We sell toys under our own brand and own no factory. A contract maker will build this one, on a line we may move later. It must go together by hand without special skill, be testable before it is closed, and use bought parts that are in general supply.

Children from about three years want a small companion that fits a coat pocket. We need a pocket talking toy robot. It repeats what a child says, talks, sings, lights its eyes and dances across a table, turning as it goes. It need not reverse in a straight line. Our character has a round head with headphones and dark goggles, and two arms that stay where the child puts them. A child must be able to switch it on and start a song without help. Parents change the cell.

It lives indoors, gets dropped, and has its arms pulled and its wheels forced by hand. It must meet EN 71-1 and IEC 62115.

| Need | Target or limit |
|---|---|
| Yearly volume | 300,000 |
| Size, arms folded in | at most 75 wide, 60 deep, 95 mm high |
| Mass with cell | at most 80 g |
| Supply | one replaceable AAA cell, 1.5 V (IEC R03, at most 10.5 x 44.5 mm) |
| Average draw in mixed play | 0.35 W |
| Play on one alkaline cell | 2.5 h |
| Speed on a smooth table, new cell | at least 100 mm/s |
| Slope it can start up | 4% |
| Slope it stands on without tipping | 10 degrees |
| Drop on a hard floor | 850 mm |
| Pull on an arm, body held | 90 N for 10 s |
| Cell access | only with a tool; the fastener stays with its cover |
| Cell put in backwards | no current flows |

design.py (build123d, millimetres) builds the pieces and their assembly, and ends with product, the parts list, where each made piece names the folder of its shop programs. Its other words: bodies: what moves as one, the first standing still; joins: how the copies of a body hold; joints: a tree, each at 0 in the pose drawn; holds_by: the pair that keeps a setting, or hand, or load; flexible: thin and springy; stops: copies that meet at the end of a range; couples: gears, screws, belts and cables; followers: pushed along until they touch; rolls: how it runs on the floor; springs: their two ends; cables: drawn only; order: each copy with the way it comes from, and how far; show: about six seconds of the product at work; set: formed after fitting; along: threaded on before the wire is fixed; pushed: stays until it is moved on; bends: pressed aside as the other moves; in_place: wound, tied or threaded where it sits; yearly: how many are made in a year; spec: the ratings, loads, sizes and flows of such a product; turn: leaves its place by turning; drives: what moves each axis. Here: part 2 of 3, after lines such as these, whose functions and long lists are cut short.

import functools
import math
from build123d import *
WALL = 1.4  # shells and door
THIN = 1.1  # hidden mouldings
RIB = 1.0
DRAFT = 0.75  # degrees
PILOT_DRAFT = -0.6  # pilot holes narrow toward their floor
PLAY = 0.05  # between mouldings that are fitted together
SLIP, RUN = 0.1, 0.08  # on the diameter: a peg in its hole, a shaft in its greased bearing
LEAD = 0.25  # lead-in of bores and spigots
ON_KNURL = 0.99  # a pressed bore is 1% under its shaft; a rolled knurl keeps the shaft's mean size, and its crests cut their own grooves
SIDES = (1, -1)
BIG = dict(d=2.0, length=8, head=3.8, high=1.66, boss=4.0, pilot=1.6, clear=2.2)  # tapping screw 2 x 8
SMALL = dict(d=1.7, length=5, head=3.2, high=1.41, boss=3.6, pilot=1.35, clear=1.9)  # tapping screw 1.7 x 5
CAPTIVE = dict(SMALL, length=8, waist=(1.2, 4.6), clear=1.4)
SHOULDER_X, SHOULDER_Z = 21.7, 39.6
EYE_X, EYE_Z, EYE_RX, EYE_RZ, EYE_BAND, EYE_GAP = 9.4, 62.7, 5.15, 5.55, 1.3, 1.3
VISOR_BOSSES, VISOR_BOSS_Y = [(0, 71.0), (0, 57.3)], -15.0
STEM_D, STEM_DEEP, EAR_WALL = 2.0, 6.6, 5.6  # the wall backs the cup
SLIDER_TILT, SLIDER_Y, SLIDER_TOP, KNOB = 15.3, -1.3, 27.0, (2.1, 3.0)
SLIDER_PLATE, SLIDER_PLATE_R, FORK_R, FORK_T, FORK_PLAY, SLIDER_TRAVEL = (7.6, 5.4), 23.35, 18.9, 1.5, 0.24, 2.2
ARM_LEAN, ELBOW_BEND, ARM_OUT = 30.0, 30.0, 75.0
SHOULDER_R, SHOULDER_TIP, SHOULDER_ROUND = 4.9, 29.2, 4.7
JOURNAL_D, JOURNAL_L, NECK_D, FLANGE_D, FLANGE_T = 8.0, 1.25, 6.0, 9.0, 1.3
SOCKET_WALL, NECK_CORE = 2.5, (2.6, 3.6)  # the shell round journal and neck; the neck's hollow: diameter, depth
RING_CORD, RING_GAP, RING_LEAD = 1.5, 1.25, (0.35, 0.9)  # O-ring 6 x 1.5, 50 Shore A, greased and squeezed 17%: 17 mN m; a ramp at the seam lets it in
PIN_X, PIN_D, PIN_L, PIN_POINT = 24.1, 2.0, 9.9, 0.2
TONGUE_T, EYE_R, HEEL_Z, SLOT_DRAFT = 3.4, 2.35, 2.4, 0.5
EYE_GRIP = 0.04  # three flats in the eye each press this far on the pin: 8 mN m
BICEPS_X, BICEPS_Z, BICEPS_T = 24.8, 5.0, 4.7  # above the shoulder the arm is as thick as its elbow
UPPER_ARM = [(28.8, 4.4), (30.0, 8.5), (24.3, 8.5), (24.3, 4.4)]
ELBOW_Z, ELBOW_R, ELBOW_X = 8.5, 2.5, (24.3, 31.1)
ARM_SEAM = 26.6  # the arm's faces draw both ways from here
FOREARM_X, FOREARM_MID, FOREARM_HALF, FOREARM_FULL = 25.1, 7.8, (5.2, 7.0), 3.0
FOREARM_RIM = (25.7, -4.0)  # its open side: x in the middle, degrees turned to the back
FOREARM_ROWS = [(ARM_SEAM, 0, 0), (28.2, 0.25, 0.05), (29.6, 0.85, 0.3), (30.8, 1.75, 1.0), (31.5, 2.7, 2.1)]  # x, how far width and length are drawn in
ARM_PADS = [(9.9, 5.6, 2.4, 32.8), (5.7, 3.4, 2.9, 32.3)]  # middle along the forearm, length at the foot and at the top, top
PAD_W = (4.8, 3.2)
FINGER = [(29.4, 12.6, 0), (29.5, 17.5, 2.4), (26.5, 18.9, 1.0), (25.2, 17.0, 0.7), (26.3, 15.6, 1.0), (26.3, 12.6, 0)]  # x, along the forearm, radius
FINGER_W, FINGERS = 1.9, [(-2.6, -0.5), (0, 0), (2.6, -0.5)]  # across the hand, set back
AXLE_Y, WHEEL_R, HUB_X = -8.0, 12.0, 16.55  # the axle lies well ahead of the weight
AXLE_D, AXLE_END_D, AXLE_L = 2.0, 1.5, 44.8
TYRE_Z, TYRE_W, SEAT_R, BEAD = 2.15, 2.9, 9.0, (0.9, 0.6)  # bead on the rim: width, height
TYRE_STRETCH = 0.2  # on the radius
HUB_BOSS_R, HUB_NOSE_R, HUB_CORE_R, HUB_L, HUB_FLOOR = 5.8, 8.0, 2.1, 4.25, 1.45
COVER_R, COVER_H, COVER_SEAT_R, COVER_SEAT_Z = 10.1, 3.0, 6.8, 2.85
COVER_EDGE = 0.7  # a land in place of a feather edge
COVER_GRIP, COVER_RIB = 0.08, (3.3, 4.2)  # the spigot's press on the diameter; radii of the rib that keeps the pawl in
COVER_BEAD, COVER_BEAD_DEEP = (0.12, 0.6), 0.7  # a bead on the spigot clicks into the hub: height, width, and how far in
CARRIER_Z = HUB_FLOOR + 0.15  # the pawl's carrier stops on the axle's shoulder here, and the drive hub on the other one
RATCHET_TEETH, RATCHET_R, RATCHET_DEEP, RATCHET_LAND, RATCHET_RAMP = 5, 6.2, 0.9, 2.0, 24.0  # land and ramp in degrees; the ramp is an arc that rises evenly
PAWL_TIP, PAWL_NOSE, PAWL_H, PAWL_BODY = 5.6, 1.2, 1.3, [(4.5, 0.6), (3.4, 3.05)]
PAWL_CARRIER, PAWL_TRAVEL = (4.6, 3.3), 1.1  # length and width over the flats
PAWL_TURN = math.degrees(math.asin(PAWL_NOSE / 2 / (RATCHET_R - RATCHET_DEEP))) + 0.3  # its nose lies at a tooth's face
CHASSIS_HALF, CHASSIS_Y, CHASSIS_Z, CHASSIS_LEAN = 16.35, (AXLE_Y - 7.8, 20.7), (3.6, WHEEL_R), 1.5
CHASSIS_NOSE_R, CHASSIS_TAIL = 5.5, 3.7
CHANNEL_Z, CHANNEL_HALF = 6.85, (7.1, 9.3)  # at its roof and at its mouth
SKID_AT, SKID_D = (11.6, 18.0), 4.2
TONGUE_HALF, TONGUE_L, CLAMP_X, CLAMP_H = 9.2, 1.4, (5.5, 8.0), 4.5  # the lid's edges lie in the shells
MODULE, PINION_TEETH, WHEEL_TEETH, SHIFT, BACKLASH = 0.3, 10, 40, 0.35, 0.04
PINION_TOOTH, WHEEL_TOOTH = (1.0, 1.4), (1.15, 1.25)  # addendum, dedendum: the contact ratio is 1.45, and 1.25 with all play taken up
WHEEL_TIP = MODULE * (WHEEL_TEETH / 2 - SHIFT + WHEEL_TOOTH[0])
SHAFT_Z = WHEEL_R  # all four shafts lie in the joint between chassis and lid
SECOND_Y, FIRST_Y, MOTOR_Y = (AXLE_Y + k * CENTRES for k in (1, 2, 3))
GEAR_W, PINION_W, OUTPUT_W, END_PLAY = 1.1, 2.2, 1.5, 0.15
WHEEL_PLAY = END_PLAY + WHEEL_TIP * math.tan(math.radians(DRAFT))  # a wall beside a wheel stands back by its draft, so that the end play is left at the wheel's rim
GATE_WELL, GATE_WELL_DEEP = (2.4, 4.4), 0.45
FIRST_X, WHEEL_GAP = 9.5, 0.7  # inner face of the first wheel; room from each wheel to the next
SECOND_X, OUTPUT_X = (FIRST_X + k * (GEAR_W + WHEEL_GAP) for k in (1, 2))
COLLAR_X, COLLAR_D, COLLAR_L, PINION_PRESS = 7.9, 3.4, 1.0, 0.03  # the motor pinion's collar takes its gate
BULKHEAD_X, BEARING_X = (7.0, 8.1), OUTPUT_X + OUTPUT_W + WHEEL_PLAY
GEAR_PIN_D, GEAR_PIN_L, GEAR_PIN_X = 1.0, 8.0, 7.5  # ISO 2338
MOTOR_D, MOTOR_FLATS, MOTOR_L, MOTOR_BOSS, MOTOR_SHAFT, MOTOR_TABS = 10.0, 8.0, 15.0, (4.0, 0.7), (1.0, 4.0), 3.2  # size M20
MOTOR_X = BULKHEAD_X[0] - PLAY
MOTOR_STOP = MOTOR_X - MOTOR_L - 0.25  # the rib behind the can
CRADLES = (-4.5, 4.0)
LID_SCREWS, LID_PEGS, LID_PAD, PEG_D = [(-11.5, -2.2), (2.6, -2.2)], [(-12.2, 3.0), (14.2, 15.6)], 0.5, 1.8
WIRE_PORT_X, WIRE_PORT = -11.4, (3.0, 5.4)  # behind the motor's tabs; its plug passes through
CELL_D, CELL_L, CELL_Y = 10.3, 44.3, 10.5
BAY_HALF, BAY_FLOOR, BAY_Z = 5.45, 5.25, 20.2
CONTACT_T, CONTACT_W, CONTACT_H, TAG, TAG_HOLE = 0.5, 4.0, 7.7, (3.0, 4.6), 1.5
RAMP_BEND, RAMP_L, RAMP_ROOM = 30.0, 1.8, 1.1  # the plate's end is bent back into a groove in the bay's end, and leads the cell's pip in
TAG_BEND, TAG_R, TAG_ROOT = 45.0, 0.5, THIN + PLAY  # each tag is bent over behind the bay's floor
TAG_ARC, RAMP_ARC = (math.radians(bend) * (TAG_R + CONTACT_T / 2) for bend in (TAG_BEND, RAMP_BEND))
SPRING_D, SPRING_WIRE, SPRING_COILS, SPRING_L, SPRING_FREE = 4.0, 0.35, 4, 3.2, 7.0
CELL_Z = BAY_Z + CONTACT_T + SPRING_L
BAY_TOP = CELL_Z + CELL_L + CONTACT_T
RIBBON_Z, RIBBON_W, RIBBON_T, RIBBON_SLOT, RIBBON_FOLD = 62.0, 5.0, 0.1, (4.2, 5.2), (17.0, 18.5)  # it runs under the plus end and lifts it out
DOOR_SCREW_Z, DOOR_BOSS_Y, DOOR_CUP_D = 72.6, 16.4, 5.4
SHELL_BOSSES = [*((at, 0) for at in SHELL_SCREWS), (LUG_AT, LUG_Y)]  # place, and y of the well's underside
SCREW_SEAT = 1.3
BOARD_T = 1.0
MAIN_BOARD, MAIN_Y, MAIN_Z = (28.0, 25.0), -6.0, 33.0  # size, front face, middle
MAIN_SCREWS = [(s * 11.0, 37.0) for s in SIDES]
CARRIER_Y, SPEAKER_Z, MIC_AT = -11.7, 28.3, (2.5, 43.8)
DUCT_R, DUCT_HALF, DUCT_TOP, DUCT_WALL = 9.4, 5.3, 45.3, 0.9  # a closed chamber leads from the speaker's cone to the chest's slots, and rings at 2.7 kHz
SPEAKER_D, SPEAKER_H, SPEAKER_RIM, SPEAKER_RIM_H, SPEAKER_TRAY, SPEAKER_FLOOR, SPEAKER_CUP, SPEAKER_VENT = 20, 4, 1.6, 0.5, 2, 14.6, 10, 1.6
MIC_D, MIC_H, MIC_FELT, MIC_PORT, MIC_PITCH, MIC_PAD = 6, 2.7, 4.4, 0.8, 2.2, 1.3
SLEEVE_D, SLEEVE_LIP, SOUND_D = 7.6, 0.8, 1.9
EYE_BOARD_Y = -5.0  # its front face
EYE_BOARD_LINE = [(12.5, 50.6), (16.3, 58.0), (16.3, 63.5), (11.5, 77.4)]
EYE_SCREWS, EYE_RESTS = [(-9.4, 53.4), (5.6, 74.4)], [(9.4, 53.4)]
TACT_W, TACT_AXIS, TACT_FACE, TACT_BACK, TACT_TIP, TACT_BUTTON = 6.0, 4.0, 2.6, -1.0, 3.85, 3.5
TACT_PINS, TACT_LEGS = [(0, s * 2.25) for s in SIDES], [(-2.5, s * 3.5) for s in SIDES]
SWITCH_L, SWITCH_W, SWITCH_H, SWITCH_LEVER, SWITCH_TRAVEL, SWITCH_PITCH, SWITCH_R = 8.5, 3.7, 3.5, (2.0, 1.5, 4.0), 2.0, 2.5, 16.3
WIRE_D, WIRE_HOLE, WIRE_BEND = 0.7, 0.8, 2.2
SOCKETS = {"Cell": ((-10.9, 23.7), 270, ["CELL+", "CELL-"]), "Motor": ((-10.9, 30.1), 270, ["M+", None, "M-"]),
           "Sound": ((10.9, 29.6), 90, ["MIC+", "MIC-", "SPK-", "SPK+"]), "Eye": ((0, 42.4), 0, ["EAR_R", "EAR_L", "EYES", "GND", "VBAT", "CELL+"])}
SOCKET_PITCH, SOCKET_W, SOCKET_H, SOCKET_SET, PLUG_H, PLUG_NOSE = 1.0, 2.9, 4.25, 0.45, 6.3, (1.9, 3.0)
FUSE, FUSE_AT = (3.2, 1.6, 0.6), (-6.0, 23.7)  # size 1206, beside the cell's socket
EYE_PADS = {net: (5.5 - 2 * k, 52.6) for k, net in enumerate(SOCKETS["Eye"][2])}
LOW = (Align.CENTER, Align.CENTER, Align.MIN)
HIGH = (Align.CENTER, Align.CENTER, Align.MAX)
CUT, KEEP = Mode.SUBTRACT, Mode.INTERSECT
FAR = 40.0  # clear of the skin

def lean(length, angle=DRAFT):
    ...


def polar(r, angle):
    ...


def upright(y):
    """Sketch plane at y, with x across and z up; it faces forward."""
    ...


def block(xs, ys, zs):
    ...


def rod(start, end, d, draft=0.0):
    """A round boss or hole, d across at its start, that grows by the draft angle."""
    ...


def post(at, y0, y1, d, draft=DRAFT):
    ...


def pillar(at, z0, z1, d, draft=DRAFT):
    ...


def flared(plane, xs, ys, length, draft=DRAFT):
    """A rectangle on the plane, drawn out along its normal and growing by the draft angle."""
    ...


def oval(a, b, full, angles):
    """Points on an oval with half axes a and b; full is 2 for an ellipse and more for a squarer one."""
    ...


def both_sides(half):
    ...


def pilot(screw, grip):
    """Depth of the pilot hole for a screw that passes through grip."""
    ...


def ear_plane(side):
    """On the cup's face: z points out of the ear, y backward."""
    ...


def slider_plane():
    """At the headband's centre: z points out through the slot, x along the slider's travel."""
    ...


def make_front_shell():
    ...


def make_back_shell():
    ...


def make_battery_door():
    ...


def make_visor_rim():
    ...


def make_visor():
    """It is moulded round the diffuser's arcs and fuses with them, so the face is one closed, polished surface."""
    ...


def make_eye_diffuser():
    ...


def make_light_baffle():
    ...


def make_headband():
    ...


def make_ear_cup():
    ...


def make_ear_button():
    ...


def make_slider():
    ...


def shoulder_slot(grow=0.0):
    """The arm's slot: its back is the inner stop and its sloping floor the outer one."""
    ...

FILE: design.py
def make_shoulder():
    base, step, flange = SHOULDER_X + 0.02, SHOULDER_X - JOURNAL_L, SHOULDER_X - SOCKET_WALL - RING_GAP
    end, core = flange - FLANGE_T, NECK_CORE[0] / 2
    with BuildPart() as shoulder:
        with BuildSketch() as section:
            Polygon((end + NECK_CORE[1], 0), (SHOULDER_TIP, 0), (SHOULDER_TIP, SHOULDER_R), (base, SHOULDER_R), (base, JOURNAL_D / 2), (step, JOURNAL_D / 2), (step, NECK_D / 2),
                    (flange, NECK_D / 2), (flange, FLANGE_D / 2), (end, FLANGE_D / 2), (end, core), (end + NECK_CORE[1], core - lean(NECK_CORE[1], 2)), align=None)
            for corner, r in (((SHOULDER_TIP, SHOULDER_R), SHOULDER_ROUND), ((step, NECK_D / 2), 0.3), ((flange, NECK_D / 2), 0.3), ((end + NECK_CORE[1], core), 0.8)):
                fillet(section.vertices().sort_by_distance((*corner, 0))[0], r)
        revolve(axis=Axis.X)
        add(shoulder_slot(), mode=CUT)
        add(rod((PIN_X, -SHOULDER_R - 1, 0), (PIN_X, SHOULDER_R + 1, 0), PIN_D * ON_KNURL), mode=CUT)
        add([rod((PIN_X, s * (SHOULDER_R - 0.45), 0), (PIN_X, s * (SHOULDER_R + 0.2), 0), PIN_D * ON_KNURL, 15) for s in SIDES], mode=CUT)
    return shoulder.part


def forearm_plane(x):
    """Square to x at the elbow; its y runs along the forearm."""
    c, s = polar(1, ELBOW_BEND)
    return Plane(origin=(x, 0, ELBOW_Z), x_dir=(0, c, -s), z_dir=(1, 0, 0))


def forearm(inset, start):
    def outline(x, narrower, shorter):
        points = oval(FOREARM_HALF[0] - narrower, FOREARM_HALF[1] - shorter, FOREARM_FULL, range(-90, 270, 20))
        return Wire([Edge.make_spline([forearm_plane(x).from_local_coords((u * (1 + 0.015 * v), FOREARM_MID + v, 0)) for u, v in points], periodic=True)])
    rows = [(x - inset * k / (len(FOREARM_ROWS) - 1), *(less + inset * (1 - 0.12 * k) for less in drawn)) for k, (x, *drawn) in enumerate(FOREARM_ROWS)]
    return Solid.make_loft([outline(*row) for row in [(start, inset - 0.04, inset - 0.02), *rows]])


def arm_hollows(grow=0.0):
    return [forearm(THIN - grow, ELBOW_X[0] - 0.3), rod((ELBOW_X[1] - 2 + grow, 0, ELBOW_Z), (ELBOW_X[0] - 1, 0, ELBOW_Z), 2 * (ELBOW_R - 1.8 + grow), DRAFT)]


def drawn_both_ways(thick):
    """A slab that is thickest at the arm's parting."""
    with BuildPart() as slab:
        with BuildSketch(Plane.XY.offset(-FAR / 4)):
            half = [(thick / 2 - lean(6), ARM_SEAM - 6), (thick / 2, ARM_SEAM), (thick / 2 - lean(6), ARM_SEAM + 6)]
            Polygon(*[(x, y) for y, x in reversed(both_sides(half))], align=None)
        extrude(amount=FAR)
    return slab.part


def make_left_arm():
    reach = Vector(UPPER_ARM[0]) - Vector(PIN_X, 0)
    touch = Vector(PIN_X, 0) + Vector(polar(EYE_R, math.degrees(math.atan2(reach.Y, reach.X) - math.acos(EYE_R / reach.length))))
    with BuildPart() as upper:
        with BuildSketch(Plane.XZ):
            with BuildLine():
                Polyline(touch, *UPPER_ARM, (PIN_X - EYE_R, HEEL_Z), (PIN_X - EYE_R, 0))
                ThreePointArc((PIN_X - EYE_R, 0), (PIN_X, -EYE_R), touch)
            make_face()
        extrude(amount=TONGUE_T, both=True)
        add(drawn_both_ways(TONGUE_T), mode=KEEP)

    with BuildPart() as biceps:
        with BuildSketch(Plane.XZ) as side_view:
            (x0, z0), (x1, z1) = UPPER_ARM[:2]
            foot = BICEPS_Z + lean(x0 - ARM_SEAM)
            Polygon((BICEPS_X, foot), (ARM_SEAM, BICEPS_Z), (x0 + (x1 - x0) * (foot - z0) / (z1 - z0), foot), (x1, z1), (BICEPS_X, z1), align=None)
            fillet(side_view.vertices().sort_by_distance((BICEPS_X, foot, 0))[0], 0.6)
        extrude(amount=BICEPS_T, both=True)
        add(drawn_both_ways(BICEPS_T), mode=KEEP)

    with BuildPart() as eye:  # its three flats grip the pin
        with BuildSketch(Plane.XZ):
            with Locations((PIN_X, 0)):
                Circle((PIN_D + SLIP) / 2)
                RegularPolygon(PIN_D / 2 - EYE_GRIP, 3, major_radius=False, rotation=30, mode=KEEP)
        extrude(amount=TONGUE_T, both=True)

    with BuildPart() as elbow:
        with BuildSketch(Plane.XY.offset(ELBOW_Z)) as section:
            Polygon((ELBOW_X[0], 0), (ELBOW_X[1], 0), (ELBOW_X[1], ELBOW_R - 0.1), (ARM_SEAM, ELBOW_R), (ELBOW_X[0], ELBOW_R - 0.05), align=None)
            fillet(section.vertices().sort_by_distance((ELBOW_X[1], ELBOW_R, 0))[0], 1.2)
        revolve(axis=Axis((0, 0, ELBOW_Z), (1, 0, 0)))

    with BuildPart() as finger:
        with BuildSketch(Plane.XZ) as hook:
            Polygon(*[(x, z) for x, z, r in FINGER], align=None)
            for x, z, r in FINGER[1:-1]:
                fillet(hook.vertices().sort_by_distance((x, z, 0))[0], r)
        extrude(amount=FINGER_W / 2, both=True)
        fillet([e for e in finger.edges() if abs(e.center().Y) > FINGER_W / 3 and e.center().Z > FINGER[0][1] + 0.1], 0.55)

    with BuildPart() as arm:
        add(forearm(0, FOREARM_X))
        split(bisect_by=Plane(forearm_plane(FOREARM_RIM[0]).location * Rot(0, -FOREARM_RIM[1], 0)))
        add([elbow.part, upper.part, biceps.part])
        for middle, length, top_length, top in ARM_PADS:  # armour plates
            with BuildSketch(forearm_plane(FOREARM_ROWS[-2][0] - 0.2)):
                with Locations((0, middle)):
                    RectangleRounded(PAD_W[0], length + 0.6, 1.2)
            with BuildSketch(forearm_plane(top)):
                with Locations((0, middle - 0.3 * (length - 3))):
                    RectangleRounded(PAD_W[1], top_length, 0.8)
            loft()
            fillet(arm.edges().filter_by_position(Axis.X, top - 0.01, top + 0.01).filter_by(lambda edge: abs((edge @ 0).X - (edge @ 1).X) < 0.01), 0.45)
        with Locations(Location((0, 0, ELBOW_Z), (-ELBOW_BEND, 0, 0))):
            with Locations(*[(0, y, z) for y, z in FINGERS]):
                add(finger.part)
        add(arm_hollows(), mode=CUT)
        add(eye.part, mode=CUT)
    return arm.part


def make_right_arm():
    with BuildPart() as arm:
        mirror(make_left_arm(), about=Plane.YZ)
    return arm.part


def make_arm_pin():
    with BuildPart() as pin:
        Cylinder(PIN_D / 2, PIN_L)
        chamfer(pin.edges().filter_by(GeomType.CIRCLE), PIN_POINT)
    return pin.part


def make_o_ring(bore, cord):
    with BuildPart() as ring:
        Torus((bore + cord) / 2, cord / 2)
    return ring.part


# ---------------------------------------------------------------- Wheels
def cover_bead(r, face):
    """The bead's outline on a radius, from outside inward."""
    (high, wide), middle = COVER_BEAD, face - COVER_BEAD_DEEP
    return (r, middle + wide / 2), (r + high, middle), (r, middle - wide / 2)


def wheel_hub(bore):
    side = TYRE_W / 2 - PLAY
    with BuildPart() as hub:
        with BuildSketch(Plane.XZ):
            Polygon((bore / 2 + LEAD, 0), (HUB_BOSS_R, 0), (HUB_BOSS_R + 0.1, TYRE_Z - side), (SEAT_R, TYRE_Z - side), (SEAT_R, TYRE_Z - BEAD[0] / 2 - 0.2),
                    (SEAT_R + BEAD[1], TYRE_Z - BEAD[0] / 2 + 0.2), (SEAT_R + BEAD[1], TYRE_Z + BEAD[0] / 2 - 0.2), (SEAT_R, TYRE_Z + BEAD[0] / 2 + 0.2),
                    (SEAT_R, TYRE_Z + side), (HUB_NOSE_R, TYRE_Z + side), (HUB_NOSE_R - 0.2, HUB_L), (COVER_SEAT_R + LEAD, HUB_L), (COVER_SEAT_R, HUB_L - LEAD),
                    *cover_bead(COVER_SEAT_R, HUB_L), (COVER_SEAT_R, COVER_SEAT_Z), (HUB_CORE_R, COVER_SEAT_Z), (HUB_CORE_R, HUB_L), (bore / 2, HUB_L), (bore / 2, LEAD), align=None)
        revolve(axis=Axis.Z)
    return hub.part


def make_drive_hub():
    with BuildPart() as hub:
        add(wheel_hub(AXLE_END_D * ON_KNURL))
        with BuildSketch(Plane.XY.offset(HUB_FLOOR + 0.3)):  # cored
            Circle(RATCHET_R)
            Circle(HUB_CORE_R + PLAY, mode=CUT)
        extrude(amount=HUB_L, mode=CUT)
    return hub.part


def make_clutch_hub():
    pitch, crest = 360 / RATCHET_TEETH, RATCHET_R - RATCHET_DEEP
    with BuildPart() as hub:
        add(wheel_hub(AXLE_D + RUN))
        with BuildSketch(Plane.XY.offset(HUB_FLOOR)):  # ratchet ring
            with BuildLine():
                for k in range(RATCHET_TEETH):
                    face, foot = k * pitch, (k + 1) * pitch - RATCHET_LAND - RATCHET_RAMP
                    ThreePointArc(*[polar(RATCHET_R, at) for at in (face, (face + foot) / 2, foot)])
                    ThreePointArc(*[polar(RATCHET_R - share * RATCHET_DEEP, foot + share * RATCHET_RAMP) for share in (0, 0.5, 1)])
                    Polyline(polar(crest, foot + RATCHET_RAMP), polar(crest, face + pitch), polar(RATCHET_R, face + pitch))
            make_face()
        extrude(amount=HUB_L, mode=CUT)
    return hub.part


def make_clutch_pawl():
    quarter = [(PAWL_TIP, PAWL_NOSE / 2 - 0.15), (PAWL_TIP - 0.15, PAWL_NOSE / 2), *PAWL_BODY]
    with BuildPart() as pawl:
        with BuildSketch():
            Polygon(*both_sides([(x, -y) for x, y in reversed(quarter)] + quarter), align=None)
            RectangleRounded(PAWL_CARRIER[0] + PAWL_TRAVEL + SLIP, PAWL_CARRIER[1] + SLIP, 0.3, mode=CUT)
        extrude(amount=PAWL_H)
    return pawl.part


def make_pawl_carrier():
    bore, length = AXLE_END_D * ON_KNURL, HUB_L - CARRIER_Z
    with BuildPart() as carrier:
        with BuildSketch():
            RectangleRounded(*PAWL_CARRIER, 0.4)
        extrude(amount=length)
        chamfer(carrier.edges().group_by(Axis.Z)[-1], LEAD)
        add([rod((0, 0, 0), (0, 0, length), bore), rod((0, 0, LEAD), (0, 0, 0), bore, 45)], mode=CUT)
    return carrier.part


def make_tyre():
    half, seat = TYRE_W / 2, SEAT_R - TYRE_STRETCH
    with BuildPart() as tyre:
        with BuildSketch(Plane.XZ):
            with BuildLine():
                ThreePointArc((WHEEL_R - half, half), (WHEEL_R, 0), (WHEEL_R - half, -half))
                Polyline((WHEEL_R - half, -half), (seat, -half), (seat, -BEAD[0] / 2 - 0.2), (seat + BEAD[1], -BEAD[0] / 2 + 0.2), (seat + BEAD[1], BEAD[0] / 2 - 0.2),
                         (seat, BEAD[0] / 2 + 0.2), (seat, half), (WHEEL_R - half, half))
            make_face()
        revolve(axis=Axis.Z)
    return tyre.part


def make_wheel_cover():
    """It is pressed into its hub, and its socket is the clutch wheel's outer bearing. The fender stands 0.7 outside it, so neither cover nor wheel can come off."""
    spigot, deep, socket, (rib_in, rib_out) = COVER_SEAT_R + COVER_GRIP / 2, COVER_SEAT_Z + 0.1 - HUB_L, (AXLE_END_D + RUN) / 2, COVER_RIB
    with BuildPart() as cover:
        with BuildSketch(Plane.XZ):
            with BuildLine():
                TangentArc((0, COVER_H), (COVER_R, COVER_EDGE), tangent=(1, 0))
                Polyline((COVER_R, COVER_EDGE), (COVER_R, 0), (spigot, 0), *cover_bead(spigot, 0), (spigot, deep + LEAD), (spigot - LEAD, deep), (spigot - RIB, deep), (spigot - RIB - PLAY, COVER_H - 2.1),
                         (rib_out + PLAY, COVER_H - 1.75), (rib_out, deep), (rib_in, deep), (rib_in - PLAY, COVER_H - 1.55),
                         (socket + RIB, COVER_H - 1.3), (socket + RIB - PLAY, 0.15), (socket + 0.2, 0.15), (socket, 0.35), (socket, COVER_H - 1.2), (0, COVER_H - 1.2), (0, COVER_H))
            make_face()
        revolve(axis=Axis.Z)
    return cover.part


def axle_profile():
    """Radius and height, from the clutch's end to the drive hub's. The ends are reduced, so that the output gear passes over one and reaches its own knurl unscored."""
    body, end, half, left = AXLE_D / 2, AXLE_END_D / 2, AXLE_L / 2, -HUB_X - CARRIER_Z
    return [(0, -half), (end - PIN_POINT, -half), (end, PIN_POINT - half), (end, left - LEAD), (body, left), (body, HUB_X), (end, HUB_X + LEAD),
            (end, half - PIN_POINT), (end - PIN_POINT, half), (0, half)]


def make_axle():
    with BuildPart() as axle:
        with BuildSketch(Plane.XZ):
            Polygon(*axle_profile(), align=None)
        revolve(axis=Axis.Z)
    return axle.part


# ---------------------------------------------------------------- Gear train
def teeth(count, shift, addendum, dedendum):
    """Involute spur teeth, 20 degrees, with one tooth on +x."""
    pressure, pitch = math.radians(20), MODULE * count / 2
    base, root, tip = pitch * math.cos(pressure), pitch + MODULE * (shift - dedendum), pitch + MODULE * (shift + addendum)
    involute = lambda a: math.tan(a) - a
    thick = MODULE * (math.pi / 2 + 2 * shift * math.tan(pressure)) - BACKLASH / 2
    half = lambda r: math.degrees(thick / 2 / pitch + involute(pressure) - involute(math.acos(min(base / r, 1))))
    foot = max(base, root)
    with BuildSketch() as outline:
        with BuildLine():
            for k in range(count):
                at = 360 * k / count
                for s in SIDES:
                    ThreePointArc(*[polar(r, at + s * half(r)) for r in (foot, (foot + tip) / 2, tip)])
                    if root < foot:
                        Line(polar(root, at + s * half(foot)), polar(foot, at + s * half(foot)))
                Line(polar(tip, at - half(tip)), polar(tip, at + half(tip)))
                Line(polar(root, at + half(foot)), polar(root, at + 360 / count - half(foot)))
        make_face()
    return outline.sketch


def make_motor_pinion():
    bore = MOTOR_SHAFT[0] - PINION_PRESS
    with BuildPart() as pinion:
        extrude(teeth(PINION_TEETH, SHIFT, *PINION_TOOTH), amount=PINION_W, dir=(0, 0, 1))
        Cylinder(COLLAR_D / 2, COLLAR_L, align=HIGH)
        Cylinder(bore / 2, FAR, mode=CUT)
        add(rod((0, 0, LEAD - COLLAR_L), (0, 0, -COLLAR_L), bore, 30), mode=CUT)
    return pinion.part


def gate_well():
    """A groove in a wheel's back, which keeps the gate's scar off its neighbours."""
    with BuildPart() as well:
        Cylinder(GATE_WELL[1], GATE_WELL_DEEP, align=LOW)
        Cylinder(GATE_WELL[0], GATE_WELL_DEEP, align=LOW, mode=CUT)
    return well.part


def make_compound_gear():
    with BuildPart() as gear:
        extrude(teeth(WHEEL_TEETH, -SHIFT, *WHEEL_TOOTH), amount=GEAR_W, dir=(0, 0, 1))
        extrude(teeth(PINION_TEETH, SHIFT, *PINION_TOOTH), amount=GEAR_W + PINION_W, dir=(0, 0, 1))
        Cylinder((GEAR_PIN_D + RUN) / 2, FAR, mode=CUT)
        add(gate_well(), mode=CUT)
    return gear.part


def make_output_gear():
    with BuildPart() as gear:
        extrude(teeth(WHEEL_TEETH, -SHIFT, *WHEEL_TOOTH), amount=OUTPUT_W, dir=(0, 0, 1))
        Cylinder(AXLE_D * ON_KNURL / 2, FAR, mode=CUT)
        add([rod((0, 0, 0.2), (0, 0, 0), AXLE_D * ON_KNURL, 45), gate_well()], mode=CUT)
    return gear.part


def meshed(wheel_turn):
    """The turn of the pinion that meshes behind a wheel."""
    return 180 - (180 + wheel_turn * WHEEL_TEETH) / PINION_TEETH


def make_gear_pin():
    with BuildPart() as pin:
        Cylinder(GEAR_PIN_D / 2, GEAR_PIN_L, align=LOW)
        chamfer(pin.edges().filter_by(GeomType.CIRCLE), 0.1)
    return pin.part


def motor_can(grow):
    with BuildPart() as can:
        with BuildSketch():
            Circle(MOTOR_D / 2 + grow)
            Rectangle(2 * MOTOR_D, MOTOR_FLATS + 2 * grow, mode=KEEP)
        extrude(amount=-MOTOR_L - grow)
        Cylinder(MOTOR_BOSS[0] / 2 + grow, MOTOR_BOSS[1] + 20 * grow, align=LOW)
    return can.part


def make_motor():
    with BuildPart() as motor:
        add(motor_can(0))
        with Locations(*[(s * MOTOR_TABS, 0, -MOTOR_L) for s in SIDES]):
            Box(0.3, 1.2, 1.8, align=HIGH)  # solder tabs
        with Locations((0, 0, -MOTOR_L + 1)):
            Cylinder(MOTOR_SHAFT[0] / 2 + 0.02, FAR, align=LOW, mode=CUT)
    return motor.part


def make_motor_shaft():
    with BuildPart() as shaft:
        with Locations((0, 0, MOTOR_SHAFT[1])):
            Cylinder(MOTOR_SHAFT[0] / 2, MOTOR_SHAFT[1] + MOTOR_L - 1.05, align=HIGH)
    return shaft.part


def along_x(x, y, z, turn=0.0):
    """Puts a piece's z axis along +x."""
    return Plane.YZ.location * Location((y, z, x), (0, 0, turn))


def shaft_seats():
    """Bearings of the axle, blind seats of the gear pins and the motor's cradle: half in the chassis, half in the lid."""
    pins = [rod((GEAR_PIN_X - 0.1, y, SHAFT_Z), (GEAR_PIN_X + GEAR_PIN_L + 0.1, y, SHAFT_Z), GEAR_PIN_D + 0.02) for y in (FIRST_Y, SECOND_Y)]
    return [rod((-FAR, AXLE_Y, WHEEL_R), (FAR, AXLE_Y, WHEEL_R), AXLE_D + SLIP), *pins, motor_can(0.03).moved(along_x(MOTOR_X, MOTOR_Y, SHAFT_Z))]


def gear_walls(way, reach):
    """Bulkhead, axle bearings, thrust pads, pin seats and motor cradle, from the case's joint up (way 1) or down (way -1)."""
    joint, out = Plane.XY.offset(SHAFT_Z), CHASSIS_HALF - THIN / 2
    walls = [((BULKHEAD_X[0], BULKHEAD_X[1]), (SECOND_Y - 2.4, CHASSIS_Y[1] - THIN / 2)),
             *[((s * BEARING_X, s * out), (AXLE_Y - 1.8, AXLE_Y + 1.8)) for s in SIDES],
             ((OUTPUT_X - WHEEL_PLAY - WALL, OUTPUT_X - WHEEL_PLAY - 0.4), (CHASSIS_Y[0] + THIN / 2, AXLE_Y - 1.5)),
             ((OUTPUT_X - WHEEL_PLAY - RIB, OUTPUT_X - WHEEL_PLAY), (AXLE_Y - 2.3, AXLE_Y - 1.25)),
             ((GEAR_PIN_X - RIB, FIRST_X - 0.5), (SECOND_Y - 1.4, SECOND_Y + 1.4)),
             ((GEAR_PIN_X - RIB, FIRST_X - WHEEL_PLAY), (FIRST_Y - 1.4, FIRST_Y + 1.4)),
             ((BULKHEAD_X[0], SECOND_X - WHEEL_PLAY), (SECOND_Y - 1.7, SECOND_Y - 0.6)),
             ((SECOND_X + GEAR_W + PINION_W + END_PLAY, out), (SECOND_Y - 1.1, SECOND_Y + 1.4)),
             ((FIRST_X + GEAR_W + PINION_W + END_PLAY, out), (FIRST_Y - 1.1, FIRST_Y + 1.2)),
             ((MOTOR_STOP - WALL, MOTOR_STOP), (MOTOR_Y - 1.5, MOTOR_Y + 1.5)),
             *[((x - RIB / 2, x + RIB / 2), (MOTOR_Y - MOTOR_D / 2 - RIB, CHASSIS_Y[1] - THIN / 2)) for x in CRADLES]]
    return [flared(joint, xs, ys, way * reach) for xs, ys in walls]


def tail_corners(inset, way):
    """What is cut off the case's rear corners, from its joint up (way 1) or down (way -1)."""
    corners = [Plane(origin=(s * CHASSIS_HALF, CHASSIS_Y[1], SHAFT_Z), x_dir=(s, 1, 0), z_dir=(0, 0, way)) for s in SIDES]
    return [flared(corner, (-CHASSIS_TAIL / math.sqrt(2) - inset, FAR), (-FAR / 4, FAR / 4), SHAFT_Z, CHASSIS_LEAN) for corner in corners]


@functools.cache
def tub(inset):
    (front, rear), (bottom, top) = CHASSIS_Y, CHASSIS_Z
    taper, slant = lean(top - bottom, CHASSIS_LEAN), inset * math.tan(math.atan2(CHANNEL_Z - bottom, CHANNEL_HALF[1] - CHANNEL_HALF[0]) / 2)
    with BuildPart() as body:
        with BuildSketch(Plane.YZ) as side_view:
            Polygon((front + inset, top), (front + inset + taper, bottom + inset), (rear - inset - taper, bottom + inset), (rear - inset, top), align=None)
            fillet(side_view.vertices().group_by(Axis.Y)[0].sort_by(Axis.X)[0], CHASSIS_NOSE_R - inset)
        extrude(amount=FAR, both=True)
        with BuildSketch(upright(0)) as front_view:
            half = [(CHANNEL_HALF[0] + slant, CHANNEL_Z + inset), (CHANNEL_HALF[1] + slant, bottom + inset - 0.02), (CHASSIS_HALF - inset - taper, bottom + inset - 0.02), (CHASSIS_HALF - inset, top)]
            Polygon(*both_sides(half), align=None)
            fillet(front_view.vertices().group_by(Axis.Y)[0], 0.7 - inset / 3)
        extrude(amount=FAR, both=True, mode=KEEP)
        add(tail_corners(inset, -1), mode=CUT)
    return body.part


def skid_cores(grow=0.0):
    return [pillar((s * SKID_AT[0], SKID_AT[1]), WALL - grow, CHASSIS_Z[0] + THIN + grow, SKID_D - 2.6 + 2 * grow, 2) for s in SIDES]


def make_chassis():
    with BuildPart() as fittings:
        add(gear_walls(-1, SHAFT_Z))
        add([pillar(at, SHAFT_Z, 0, SMALL["boss"]) for at in LID_SCREWS + LID_PEGS])
        add(tub(THIN / 2), mode=KEEP)
    with BuildPart() as skid:
        add(pillar((0, 0), 0, CHASSIS_Z[0] + THIN / 2, SKID_D - 0.4, 3))
        fillet(skid.edges().sort_by(Axis.Z)[0], SKID_D / 2 - 0.5)
    with BuildPart() as chassis:
        add(tub(0))
        add(tub(THIN), mode=CUT)
        add(fittings.part)
        with Locations(*[(s * SKID_AT[0], SKID_AT[1]) for s in SIDES]):
            add(skid.part)
        add(skid_cores(), mode=CUT)
        add(shaft_seats(), mode=CUT)
        add([pillar(at, SHAFT_Z, SHAFT_Z - pilot(SMALL, THIN + LID_PAD), SMALL["pilot"], PILOT_DRAFT) for at in LID_SCREWS], mode=CUT)
        add([pillar(at, SHAFT_Z, CHASSIS_Z[0] + WALL, PEG_D, PILOT_DRAFT) for at in LID_PEGS], mode=CUT)
    return chassis.part

@functools.cache
def hoods(inset):
    """The lid's raised covers over the gears, the axle and the motor."""
    joint, motor_top = Plane.XY.offset(SHAFT_Z), MOTOR_FLATS / 2 + 0.3 + THIN - inset
    with BuildPart() as hood:
        with BuildSketch(Plane.YZ):
            with Locations(((AXLE_Y + FIRST_Y) / 2, SHAFT_Z)):
                SlotCenterToCenter(FIRST_Y - AXLE_Y, 2 * (WHEEL_TIP + 0.3 + THIN - inset))
        extrude(amount=FAR)
        add(flared(joint, (BULKHEAD_X[0] - 0.1 + inset, CHASSIS_HALF - inset), (-FAR, FAR), FAR / 4, -1), mode=KEEP)
        add(rod((inset - CHASSIS_HALF, AXLE_Y, SHAFT_Z), (FIRST_X, AXLE_Y, SHAFT_Z), AXLE_D + 0.8 + 2 * (THIN - inset)))
        add(flared(joint, (WIRE_PORT_X - WIRE_PORT[0] / 2 - THIN - 0.3 + inset, MOTOR_X + MOTOR_SHAFT[1] + 0.4 + THIN - inset), (MOTOR_Y - MOTOR_D / 2 - 1.5 + inset, CHASSIS_Y[1] - inset), motor_top, -1))
        split(bisect_by=joint)
        add(tail_corners(inset, 1), mode=CUT)
    return hood.part


def make_gear_lid():
    top = SHAFT_Z + THIN
    with BuildPart() as fittings:
        add(gear_walls(1, FAR / 4))
        add(hoods(THIN / 2), mode=KEEP)
    with BuildPart() as lid:
        with BuildSketch(Plane.XY.offset(SHAFT_Z)) as plate:
            front, rear = CHASSIS_Y
            Polygon(*both_sides([(TONGUE_HALF, front - TONGUE_L), (TONGUE_HALF, front), (CHASSIS_HALF, front), (CHASSIS_HALF, rear - CHASSIS_TAIL),
                                 (CHASSIS_HALF - CHASSIS_TAIL, rear), (TONGUE_HALF, rear), (TONGUE_HALF, rear + TONGUE_L)]), align=None)
            chamfer([corner for k in (0, -1) for corner in plate.vertices().group_by(Axis.Y)[k]], 0.5)
        extrude(amount=THIN)
        add(hoods(0))
        add([pillar(at, top + LID_PAD, top, SMALL["boss"]) for at in LID_SCREWS])
        add(hoods(THIN), mode=CUT)
        add(fittings.part)
        add([pillar(at, SHAFT_Z, SHAFT_Z - 2.3, PEG_D - 0.15, -1.5) for at in LID_PEGS])
        add(shaft_seats(), mode=CUT)
        add([pillar(at, SHAFT_Z, FAR, SMALL["clear"], 0) for at in LID_SCREWS], mode=CUT)
        with BuildSketch(Plane.XY.offset(top)):
            with Locations((WIRE_PORT_X, MOTOR_Y)):
                RectangleRounded(*WIRE_PORT, 0.5)
        extrude(amount=FAR, mode=CUT)
    return lid.part


# ---------------------------------------------------------------- Sound
def make_speaker_carrier():
    back, ring, hat = CARRIER_Y + THIN, SPEAKER_D / 2 + 0.1, BIG["boss"] + 0.15
    with BuildPart() as carrier:
        with BuildSketch(upright(back)):
            with Locations((0, SPEAKER_Z)):
                Circle(ring + RIB + 0.1)
            with Locations(MIC_AT):
                Circle(SLEEVE_D / 2 + RIB + 0.1)
            with Locations((0, MAIN_SCREWS[0][1])):
                SlotCenterToCenter(2 * MAIN_SCREWS[0][0], hat + 2 * RIB + 0.4)
                RectangleRounded(2 * (DUCT_HALF + DUCT_WALL + 0.4), 2 * (DUCT_TOP + DUCT_WALL + 0.4 - MAIN_SCREWS[0][1]), 1)  # the chamber's lid
        extrude(amount=THIN)
        add(post((0, SPEAKER_Z), back + 1.5, back, 2 * (ring + RIB)))
        add(post(MIC_AT, back + 1.7, back, SLEEVE_D + 2 * RIB))
        add([post(at, MAIN_Y, back, hat + 2 * RIB) for at in MAIN_SCREWS])
        add(post((0, SPEAKER_Z), back, 0, 2 * ring, 0), mode=CUT)
        add(post((0, SPEAKER_Z), CARRIER_Y, back, SPEAKER_D - 2 * SPEAKER_RIM, 0), mode=CUT)
        add(post(MIC_AT, back, 0, SLEEVE_D - 0.3, 0), mode=CUT)
        add(post(MIC_AT, CARRIER_Y, back, SOUND_D, 0), mode=CUT)
        add([post(at, MAIN_Y - RIB, CARRIER_Y, hat) for at in MAIN_SCREWS], mode=CUT)
        add([post(at, MAIN_Y, CARRIER_Y, BIG["clear"], 0) for at in MAIN_SCREWS], mode=CUT)
    return carrier.part


def make_speaker_basket():
    a, b, g = SPEAKER_D / 2 - SPEAKER_RIM - 0.8, SPEAKER_FLOOR / 2, -SPEAKER_RIM_H
    with BuildPart() as basket:
        with BuildSketch(Plane.XZ):
            with BuildLine():
                Polyline((0, -SPEAKER_TRAY), (b, -SPEAKER_TRAY), (a, g), (SPEAKER_D / 2, g), (SPEAKER_D / 2, g - 0.5), (a + 0.5, g - 0.5), (b + 0.4, -SPEAKER_TRAY - 0.5), (0, -SPEAKER_TRAY - 0.5), close=True)
            make_face()
        revolve(axis=Axis.Z)
        with PolarLocations((SPEAKER_CUP + SPEAKER_FLOOR) / 4, 6):
            Cylinder(SPEAKER_VENT / 2, FAR, mode=CUT)
        with Locations((0, 0, -SPEAKER_H)):
            Cylinder(SPEAKER_CUP / 2, SPEAKER_H - SPEAKER_TRAY, align=LOW)  # the magnet in its cup
        fillet(basket.edges().group_by(Axis.Z)[0], 0.5)
    return basket.part


def make_speaker_cone():
    a, g, c = SPEAKER_D / 2 - SPEAKER_RIM, -SPEAKER_RIM_H, SPEAKER_CUP * 0.36
    roll, low = 0.07 * SPEAKER_D, -SPEAKER_TRAY + 0.6
    with BuildPart() as cone:
        with BuildSketch(Plane.XZ):
            with BuildLine():
                for up in (0, 0.25):
                    Line((a - 0.02, g + up), (a - 0.8, g + up))
                    ThreePointArc((a - 0.8, g + up), (a - 0.8 - roll / 2, g + up + 0.1 * roll), (a - 0.8 - roll, g + up))
                    Line((a - 0.8 - roll, g + up), (c, low + up))
                    ThreePointArc((c, low + up), (c / 2, low + up + 0.19 * c), (0, low + up + 0.25 * c))
                Line((a - 0.02, g), (a - 0.02, g + 0.25))
                Line((0, low + 0.25 * c), (0, low + 0.25 * c + 0.25))
            make_face()
        revolve(axis=Axis.Z)
    return cone.part


def make_speaker_gasket():
    with BuildPart() as gasket:
        Cylinder(SPEAKER_D / 2, SPEAKER_RIM_H, align=HIGH)
        Cylinder(SPEAKER_D / 2 - SPEAKER_RIM, SPEAKER_RIM_H, align=HIGH, mode=CUT)
    return gasket.part


def make_speaker_terminals():
    wide, y = (SPEAKER_FLOOR - SPEAKER_CUP) / 2 - 0.6, -(SPEAKER_FLOOR + SPEAKER_CUP) / 4
    with BuildPart() as terminals:
        with Locations((0, y, -SPEAKER_TRAY - 0.5)):
            Box(SPEAKER_CUP * 0.38, wide, 0.6, align=HIGH)
        with Locations(*[(s, y, -SPEAKER_TRAY - 1.1) for s in SIDES]):
            Cylinder(wide * 0.4, 0.2, align=HIGH)
    return terminals.part


def make_microphone_can():
    with BuildPart() as can:
        Cylinder(MIC_D / 2, MIC_H, align=LOW)
        fillet(can.edges().group_by(Axis.Z)[-1], 0.25)
        fillet(can.edges().group_by(Axis.Z)[0], 0.15)  # the edge is rolled over the board
        Cylinder(MIC_D / 2 - 0.6, 0.2, align=LOW, mode=CUT)
        with Locations((0, 0, 0.2)):
            Cylinder(MIC_D / 2 - 0.2, MIC_H - 0.4, align=LOW, mode=CUT)
        with Locations((0, 0, MIC_H)):
            Cylinder(MIC_PORT / 2, 1, mode=CUT)
    return can.part


def make_microphone_cloth():
    with BuildPart() as cloth:
        with Locations((0, 0, MIC_H)):
            Cylinder(MIC_FELT / 2, 0.2, align=LOW)
    return cloth.part


def make_microphone_board():
    with BuildPart() as board:
        with Locations((0, 0, 0.2)):
            Cylinder(MIC_D / 2 - 0.2, 0.4, align=LOW)
    return board.part


def make_microphone_terminals():
    with BuildPart() as terminals:
        with Locations(*[(s * MIC_PITCH / 2, 0, 0.2) for s in SIDES]):
            Cylinder(MIC_PAD / 2, 0.4, align=HIGH)
        with Locations((MIC_PITCH / 2, 0, 0.2)):  # the track that joins ground to the can
            Box(MIC_D / 2 - 0.6 - MIC_PITCH / 2, MIC_PAD / 2, 0.05, align=(Align.MIN, Align.CENTER, Align.MAX))
    return terminals.part


def make_microphone_sleeve():
    with BuildPart() as sleeve:
        Cylinder(SLEEVE_D / 2, MIC_H + SLEEVE_LIP, align=LOW)
        chamfer(sleeve.edges().sort_by(Axis.Z)[-1], 0.3)
        Cylinder(MIC_D / 2 - 0.1, MIC_H, align=LOW, mode=CUT)
        Cylinder(MIC_FELT / 2 + 0.1, FAR, mode=CUT)
    return sleeve.part


# ---------------------------------------------------------------- Boards and switches
# The main board's parts face backward and the eye board's forward; the switches stand on the eye board's back.
MAIN_PLANE = Plane(origin=(0, MAIN_Y, MAIN_Z), x_dir=(-1, 0, 0), z_dir=(0, 1, 0))
EYE_PLANE = Plane(origin=(0, EYE_BOARD_Y + BOARD_T, EYE_Z), x_dir=(1, 0, 0), z_dir=(0, -1, 0))


def on_board(plane, at):
    """Board coordinates of a point (x, z) of the robot."""
    return tuple(plane.to_local_coords(Vector(at[0], 0, at[1])))[:2]


def tact_plane(side):
    """On the eye board's back: x points at the ear button."""
    ear = ear_plane(side)
    return Plane(origin=ear.from_local_coords((0, -TACT_AXIS, -STEM_DEEP - TACT_TIP)), x_dir=ear.z_dir, z_dir=(0, 1, 0))


def switch_plane():
    """On the eye board's back: -y points at the slider."""
    crown = slider_plane()
    return Plane(origin=crown.from_local_coords((0, EYE_BOARD_Y + BOARD_T, SWITCH_R)), x_dir=crown.x_dir, z_dir=(0, 1, 0))


def switch_holes():
    """For each switch on the eye board, the places of its pins and legs and their holes."""
    def holes(plane, pins, d):
        return [(tuple(EYE_PLANE.to_local_coords(plane.from_local_coords(pin)))[:2], d) for pin in pins]
    ears = [holes(tact_plane(s), TACT_PINS, 1.0) + holes(tact_plane(s), TACT_LEGS, 1.3) for s in SIDES]
    return [holes(switch_plane(), [(k * SWITCH_PITCH, 0) for k in (-1, 0, 1)], 0.9), *ears]


def make_main_board():
    with BuildPart() as board:
        with BuildSketch():
            RectangleRounded(*MAIN_BOARD, 1)
            with Locations(*[on_board(MAIN_PLANE, at) for at in MAIN_SCREWS]):
                Circle(BIG["clear"] / 2, mode=CUT)
        extrude(amount=BOARD_T)
    return board.part


def make_eye_board():
    with BuildPart() as board:
        with BuildSketch():
            Polygon(*[on_board(EYE_PLANE, at) for at in both_sides(EYE_BOARD_LINE)], align=None)
            with Locations(*[on_board(EYE_PLANE, at) for at in EYE_SCREWS]):
                Circle(SMALL["clear"] / 2, mode=CUT)
            with Locations(*[on_board(EYE_PLANE, at) for at in EYE_PADS.values()]):
                Circle(WIRE_HOLE / 2, mode=CUT)
            for at, d in sum(switch_holes(), []):
                with Locations(at):
                    Circle(d / 2, mode=CUT)
        extrude(amount=BOARD_T)
    return board.part


def socket_place(name):
    at, turn, leads = SOCKETS[name]
    return MAIN_PLANE.location * Location((*on_board(MAIN_PLANE, at), BOARD_T), (0, 0, turn)) * Pos(0, SOCKET_SET)


def plug_nose(name, grow):
    """The part of a plug that lies in its socket; its rib lets it in one way round."""
    long, (wide, deep) = len(SOCKETS[name][2]) * SOCKET_PITCH + 0.8, PLUG_NOSE
    with BuildPart() as nose:
        with BuildSketch(Plane.XY.offset(SOCKET_H)):
            Rectangle(long + 2 * grow, wide + 2 * grow)
            with Locations((0, -wide / 2)):
                Rectangle(SOCKET_PITCH, 0.5)
        extrude(amount=-deep)
    return nose.part


def make_socket(name):
    with BuildPart() as socket:
        Box((len(SOCKETS[name][2]) + 2) * SOCKET_PITCH, SOCKET_W, SOCKET_H, align=LOW)
        add(plug_nose(name, 0), mode=CUT)
    return socket.part


def make_plug(name):
    with BuildPart() as plug:
        with Locations((0, 0, SOCKET_H)):
            Box((len(SOCKETS[name][2]) + 2) * SOCKET_PITCH, SOCKET_W - 0.1, PLUG_H - SOCKET_H, align=LOW)
        add(plug_nose(name, 0.02))
    return plug.part


def make_fuse():
    with BuildPart() as fuse:
        Box(*FUSE, align=LOW)
    return fuse.part


def make_ear_switch():
    half = TACT_W / 2
    with BuildPart() as body:
        add(block((TACT_BACK, TACT_FACE), (-half, half), (TACT_AXIS - half, TACT_AXIS + half)))
        add(block((TACT_FACE - 0.3, TACT_FACE), (-TACT_LEGS[0][1], TACT_LEGS[0][1]), (0, TACT_AXIS + half)))  # steel bracket
        for x, y in TACT_LEGS:
            add(block((x - 0.5, TACT_FACE), (y - 0.15, y + 0.15), (0, TACT_AXIS)))
        with Locations(*[(x, y, -3) for x, y in TACT_LEGS]):
            Box(1.0, 0.3, 3, align=LOW)
        with Locations(*[(x, y, -3) for x, y in TACT_PINS]):
            Box(0.3, 0.7, 3 + TACT_AXIS - half, align=LOW)
        add(rod((TACT_FACE - 1.3, 0, TACT_AXIS), (TACT_TIP, 0, TACT_AXIS), TACT_BUTTON + 0.2), mode=CUT)
    return body.part


def make_ear_switch_plunger():
    with BuildPart() as plunger:
        add(rod((TACT_FACE - 0.8, 0, TACT_AXIS), (TACT_TIP, 0, TACT_AXIS), TACT_BUTTON))
        chamfer(plunger.edges().sort_by(Axis.X)[-1], 0.15)
    return plunger.part


def make_power_switch():
    with BuildPart() as body:
        with Locations(Location((0, 0, SWITCH_W / 2), (90, 0, 0))):
            Box(SWITCH_L - 0.4, SWITCH_W - 0.4, SWITCH_H)
            with Locations((0, 0, 0.4)):
                Box(SWITCH_L, SWITCH_W, SWITCH_H - 0.8)  # steel frame
            with Locations((0, 0, SWITCH_H / 2)):
                Box(SWITCH_LEVER[0] + SWITCH_TRAVEL + 0.2, SWITCH_LEVER[1] + 0.2, 2, mode=CUT)
        with Locations((0, 0, -1.2)):
            with GridLocations(SWITCH_PITCH, 0, 3, 1):
                Box(0.6, 0.4, 4)
    return body.part


def make_power_switch_lever():
    with BuildPart() as lever:
        with Locations(Location((-SWITCH_TRAVEL / 2, 0, SWITCH_W / 2), (90, 0, 0))):
            with Locations((0, 0, SWITCH_H / 2 - 0.95)):
                Box(*SWITCH_LEVER[:2], SWITCH_LEVER[2] + 0.95, align=LOW)
    return lever.part


# ---------------------------------------------------------------- Cell and screws
def make_cell():
    with BuildPart() as cell:
        Cylinder(CELL_D / 2, CELL_L - 1.2, align=LOW)
        fillet(cell.edges().filter_by(GeomType.CIRCLE), 0.5)
        Cylinder(1.85, CELL_L, align=LOW)
    return cell.part


def contact_outline():
    """Corners (x, y, radius) of a contact plate in the flat; its tag passes through the bay's floor."""
    side, tag = CONTACT_W / 2, TAG[0] / 2
    half = [(tag, -TAG[1], 0.8), (tag, 0, 0), (side, 0, 0.25), (side, CONTACT_H + RAMP_ARC + RAMP_L, 1.0)]
    return half + [(-x, y, r) for x, y, r in reversed(half)]


def contact_flat():
    with BuildPart() as plate:
        with BuildSketch() as blank:
            Polygon(*[(x, y) for x, y, r in contact_outline()], align=None)
            for x, y, r in contact_outline():
                if r:
                    fillet(blank.vertices().sort_by_distance((x, y, 0))[0], r)
            with Locations((0, -TAG[1] + TAG[0] / 2)):
                Circle(TAG_HOLE / 2, mode=CUT)  # for the wire
        extrude(amount=CONTACT_T)
    return plate.part


TAG_HINGE = Axis((0, -TAG_ROOT, CONTACT_T + TAG_R), (-1, 0, 0))
RAMP_HINGE = Axis((0, CONTACT_H, CONTACT_T + TAG_R), (1, 0, 0))


def contact_blank():
    """The plate as stamped, with its ramp."""
    with BuildPart() as plate:
        add(contact_flat())
        split(bisect_by=upright(CONTACT_H))
        revolve(plate.faces().sort_by(Axis.Y)[-1], RAMP_HINGE, RAMP_BEND)
        add(contact_flat().split(upright(CONTACT_H + RAMP_ARC), keep=Keep.BOTTOM).moved(Pos(0, -RAMP_ARC)).rotate(RAMP_HINGE, RAMP_BEND))
    return plate.part


def make_contact_plate():
    with BuildPart() as plate:
        add(contact_blank())
        split(bisect_by=upright(-TAG_ROOT), keep=Keep.BOTTOM)
        revolve(plate.faces().sort_by(Axis.Y)[0], TAG_HINGE, TAG_BEND)
        add(contact_blank().split(upright(-TAG_ROOT - TAG_ARC)).moved(Pos(0, TAG_ARC)).rotate(TAG_HINGE, TAG_BEND))
    return plate.part


def make_contact_spring():
    with BuildPart() as spring:
        Cylinder(SPRING_D / 2, SPRING_L, align=LOW)
        Cylinder(SPRING_D / 2 - SPRING_WIRE, SPRING_L, align=LOW, mode=CUT)
    return spring.part


def make_cell_ribbon():
    """Its end is glued behind the bay's floor. It runs under the cell, and its tail lies folded under the door."""
    half, slot, (low, high) = RIBBON_T / 2, RIBBON_SLOT[0], RIBBON_FOLD
    behind, floor, r, turn = BAY_FLOOR - THIN - half, BAY_FLOOR + half, CELL_Y - BAY_FLOOR - half, high - low
    with BuildPart() as ribbon:
        with BuildSketch():
            with BuildLine():
                Line((-slot, behind), (slot, behind))
                TangentArc((slot, behind), (slot, floor), tangent=(1, 0))
                Line((slot, floor), (0, floor))
                TangentArc((0, floor), (-r, CELL_Y), tangent=(-1, 0))
                Line((-r, CELL_Y), (-r, low - turn))
                TangentArc((-r, low - turn), (turn - r, low), tangent=(0, 1))
                Line((turn - r, low), (slot, low))
                TangentArc((slot, low), (slot, high), tangent=(1, 0))
                Line((slot, high), (-r, high))
                offset(amount=half, side=Side.BOTH)
            make_face()
        extrude(amount=RIBBON_W / 2, both=True)
    return ribbon.part


def make_screw(size):
    r, head_r, point = size["d"] / 2, size["head"] / 2, size["length"] - 0.8 * size["d"]
    with BuildPart() as screw:
        with BuildSketch(Plane.XZ) as section:
            Polygon((0, -size["length"]), (0.2 * r, -size["length"]), (r, -point), (r, 0), (head_r, 0), (head_r, size["high"]), (0, size["high"]), align=None)
            fillet(section.vertices().sort_by_distance((head_r, size["high"], 0))[0], size["high"] / 2)
            if "waist" in size:
                with Locations((size["waist"][0] / 2, 0)):
                    Rectangle(r, size["waist"][1], align=(Align.MIN, Align.MAX), mode=CUT)
        revolve(axis=Axis.Z)
        with Locations((0, 0, size["high"])):  # cross recess
            Box(size["d"], 0.4, size["high"], mode=CUT)
            Box(0.4, size["d"], size["high"], mode=CUT)
    return screw.part


def from_behind(at, y):
    """Puts a piece's z axis along +y."""
    return Location((at[0], y, at[1]), (-90, 0, 0))


def wheel_place(side, z=0.0):
    return Location((side * (HUB_X + z), AXLE_Y, WHEEL_R), (0, side * 90, 0))


RAISED = Location((0, 0, SHOULDER_Z), (ARM_LEAN, 0, 0))
SPEAKER_PLACE = upright(CARRIER_Y + THIN).location * Location((0, SPEAKER_Z, 0), (0, 0, 90))
MIC_PLACE = upright(CARRIER_Y + THIN + SLEEVE_LIP + MIC_H).location * Pos(*MIC_AT)
PAWL_PLACE = wheel_place(-1, HUB_FLOOR + PLAY) * Rot(0, 0, PAWL_TURN) * Pos(PAWL_TRAVEL / 2, 0)
SECOND_TURN = meshed(0)
FIRST_TURN = meshed(SECOND_TURN)

if __name__ == "__main__":
    cup, button, shoulder, arm_pin = make_ear_cup(), make_ear_button(), make_shoulder(), make_arm_pin()
    ring = make_o_ring(NECK_D, RING_CORD)
    tyre, cover, compound, gear_pin = make_tyre(), make_wheel_cover(), make_compound_gear(), make_gear_pin()
    ear_switch, plunger, contact, big, small = make_ear_switch(), make_ear_switch_plunger(), make_contact_plate(), make_screw(BIG), make_screw(SMALL)
    assembly = Compound(children=[
        Location() * make_front_shell(),  # Front shell-1
        Location() * make_back_shell(),  # Back shell-1
        Location() * make_battery_door(),  # Battery door-1
        Location() * make_visor_rim(),  # Visor rim-1
        Location() * make_visor(),  # Visor-1
        Location() * make_eye_diffuser(),  # Eye diffuser-1
        Location() * make_light_baffle(),  # Light baffle-1
        Location() * make_headband(),  # Headband-1
        *[ear_plane(s).location * cup for s in SIDES],  # Ear cup
        *[ear_plane(s).location * button for s in SIDES],  # Ear button
        slider_plane().location * Pos(-SLIDER_TRAVEL / 2, SLIDER_Y) * make_slider(),  # Slider-1
        *[RAISED * Rot(0, 0, 90 - 90 * s) * shoulder for s in SIDES],  # Shoulder
        RAISED * make_left_arm(),  # Left arm-1
        RAISED * make_right_arm(),  # Right arm-1
        *[RAISED * Location((s * PIN_X, 0, 0), (90, 0, 0)) * arm_pin for s in SIDES],  # Arm pin
        *[along_x(s * (SHOULDER_X - SOCKET_WALL - RING_GAP / 2), 0, SHOULDER_Z) * ring for s in SIDES],  # Friction ring
        Location() * make_chassis(),  # Chassis-1
        Location() * make_gear_lid(),  # Gear lid-1
        along_x(MOTOR_X, MOTOR_Y, SHAFT_Z) * make_motor(),  # Motor-1
        along_x(MOTOR_X, MOTOR_Y, SHAFT_Z) * make_motor_shaft(),  # Motor shaft-1
        along_x(COLLAR_X + COLLAR_L, MOTOR_Y, SHAFT_Z, meshed(FIRST_TURN)) * make_motor_pinion(),  # Motor pinion-1
        along_x(FIRST_X, FIRST_Y, SHAFT_Z, FIRST_TURN) * compound,  # Compound gear-1
        along_x(SECOND_X, SECOND_Y, SHAFT_Z, SECOND_TURN) * compound,  # Compound gear-2
        *[along_x(GEAR_PIN_X, y, SHAFT_Z) * gear_pin for y in (FIRST_Y, SECOND_Y)],  # Gear pin
        along_x(OUTPUT_X, AXLE_Y, WHEEL_R) * make_output_gear(),  # Output gear-1
        along_x(0, AXLE_Y, WHEEL_R) * make_axle(),  # Axle-1
        wheel_place(1) * make_drive_hub(),  # Drive hub-1
        wheel_place(-1) * make_clutch_hub(),  # Clutch hub-1
        wheel_place(-1, CARRIER_Z) * Rot(0, 0, PAWL_TURN) * make_pawl_carrier(),  # Pawl carrier-1
        PAWL_PLACE * make_clutch_pawl(),  # Clutch pawl-1
        *[wheel_place(s, TYRE_Z) * tyre for s in SIDES],  # Tyre
        *[wheel_place(s, HUB_L) * cover for s in SIDES],  # Wheel cover
        Location() * make_speaker_carrier(),  # Speaker carrier-1
        SPEAKER_PLACE * make_speaker_basket(),  # Speaker basket-1
        SPEAKER_PLACE * make_speaker_cone(),  # Speaker cone-1
        SPEAKER_PLACE * make_speaker_gasket(),  # Speaker gasket-1
        SPEAKER_PLACE * make_speaker_terminals(),  # Speaker terminals-1
        MIC_PLACE * make_microphone_can(),  # Microphone can-1
        MIC_PLACE * make_microphone_cloth(),  # Microphone cloth-1
        MIC_PLACE * make_microphone_board(),  # Microphone board-1
        MIC_PLACE * make_microphone_terminals(),  # Microphone terminals-1
        MIC_PLACE * make_microphone_sleeve(),  # Microphone sleeve-1
        MAIN_PLANE.location * make_main_board(),  # Main board-1
        MAIN_PLANE.location * Pos(*on_board(MAIN_PLANE, FUSE_AT), BOARD_T) * make_fuse(),  # Fuse-1
        socket_place("Cell") * make_socket("Cell"),  # Cell socket-1
        socket_place("Cell") * make_plug("Cell"),  # Cell plug-1
        socket_place("Motor") * make_socket("Motor"),  # Motor socket-1
        socket_place("Motor") * make_plug("Motor"),  # Motor plug-1
        socket_place("Sound") * make_socket("Sound"),  # Sound socket-1
        socket_place("Sound") * make_plug("Sound"),  # Sound plug-1
        socket_place("Eye") * make_socket("Eye"),  # Eye socket-1
        socket_place("Eye") * make_plug("Eye"),  # Eye plug-1
        EYE_PLANE.location * make_eye_board(),  # Eye board-1
        *[tact_plane(s).location * ear_switch for s in SIDES],  # Ear switch
        *[tact_plane(s).location * plunger for s in SIDES],  # Ear switch plunger
        switch_plane().location * make_power_switch(),  # Power switch-1
        switch_plane().location * make_power_switch_lever(),  # Power switch lever-1
        *[Pos(0, BAY_FLOOR, z) * contact for z in (BAY_Z, BAY_TOP - CONTACT_T)],  # Contact plate
        Pos(0, CELL_Y, BAY_Z + CONTACT_T) * make_contact_spring(),  # Contact spring-1
        Pos(0, CELL_Y, CELL_Z) * make_cell(),  # Cell-1
        Pos(0, 0, RIBBON_Z) * make_cell_ribbon(),  # Cell ribbon-1
        *[from_behind(at, y + SCREW_SEAT) * big for at, y in SHELL_BOSSES],  # Shell screw
        *[from_behind(at, MAIN_Y + BOARD_T) * big for at in MAIN_SCREWS],  # Main board screw
        *[from_behind(at, VISOR_BOSS_Y + THIN) * small for at in VISOR_BOSSES],  # Visor screw
        *[from_behind(at, EYE_BOARD_Y + BOARD_T) * small for at in EYE_SCREWS],  # Eye board screw
        *[Pos(*at, SHAFT_Z + THIN + LID_PAD) * small for at in LID_SCREWS],  # Lid screw
        from_behind((0, DOOR_SCREW_Z), DOOR_BOSS_Y + THIN) * make_screw(CAPTIVE),  # Door screw-1
    ])

PINK, GREY, BLACK, WHITE = "#f6bfe4 plastic", "#85827e plastic", "#101010 plastic", "#f2f0ea plastic"
X, Y, Z = Vector(1, 0, 0), Vector(0, 1, 0), Vector(0, 0, 1)
ARM_WAY, PIN_WAY = Vector(0, *polar(1, 90 + ARM_LEAN)), Vector(0, *polar(1, ARM_LEAN))
HANDS = [(1, "left", 1), (2, "right", -1)]  # copy, the robot's own side, sign of x
SWING = (-163, 136)  # over the top, from the back of the fender to its front
MOTOR = "micro brushed DC motor M20, 10 x 8 x 15, 1.5 V, 8000 rpm loaded, 0.1 mN m, 0.4 mN m and 0.6 A stalled, with 100 nF capacitor"
SPEAKER = "small loudspeaker 20 x 4, 8 ohm, 0.5 W"
MICROPHONE = "electret microphone capsule 6 x 2.7, solder pads, -42 dB"
TACT = "tactile switch 6 x 6, right angle, 1.6 N, 12 V 50 mA"
SWITCH = "slide switch SPDT, 8.5 x 3.7, 2 mm travel, lever 4, right angle, 0.5 A"


def moulded(name, finish, material="ABS"):
    return {name: {"folder": name.lower().replace(" ", "_"), "material": material, "finish": finish}}


def put(copies, way, travel):
    return {"put": copies.split(", "), "from": way, "travel": travel}


def rolled_in(copies, y, angle):
    """A wheel is lowered against the pinion behind it, and rolls on that into its seat."""
    return {"put": [copies], "turn": {"at": [0, y + MODULE * WHEEL_TEETH / 2, SHAFT_Z + 0.3], "axis": X, "angle": -angle}, "path": [[0, -0.7, 0.25], [0, 0, 15]]}
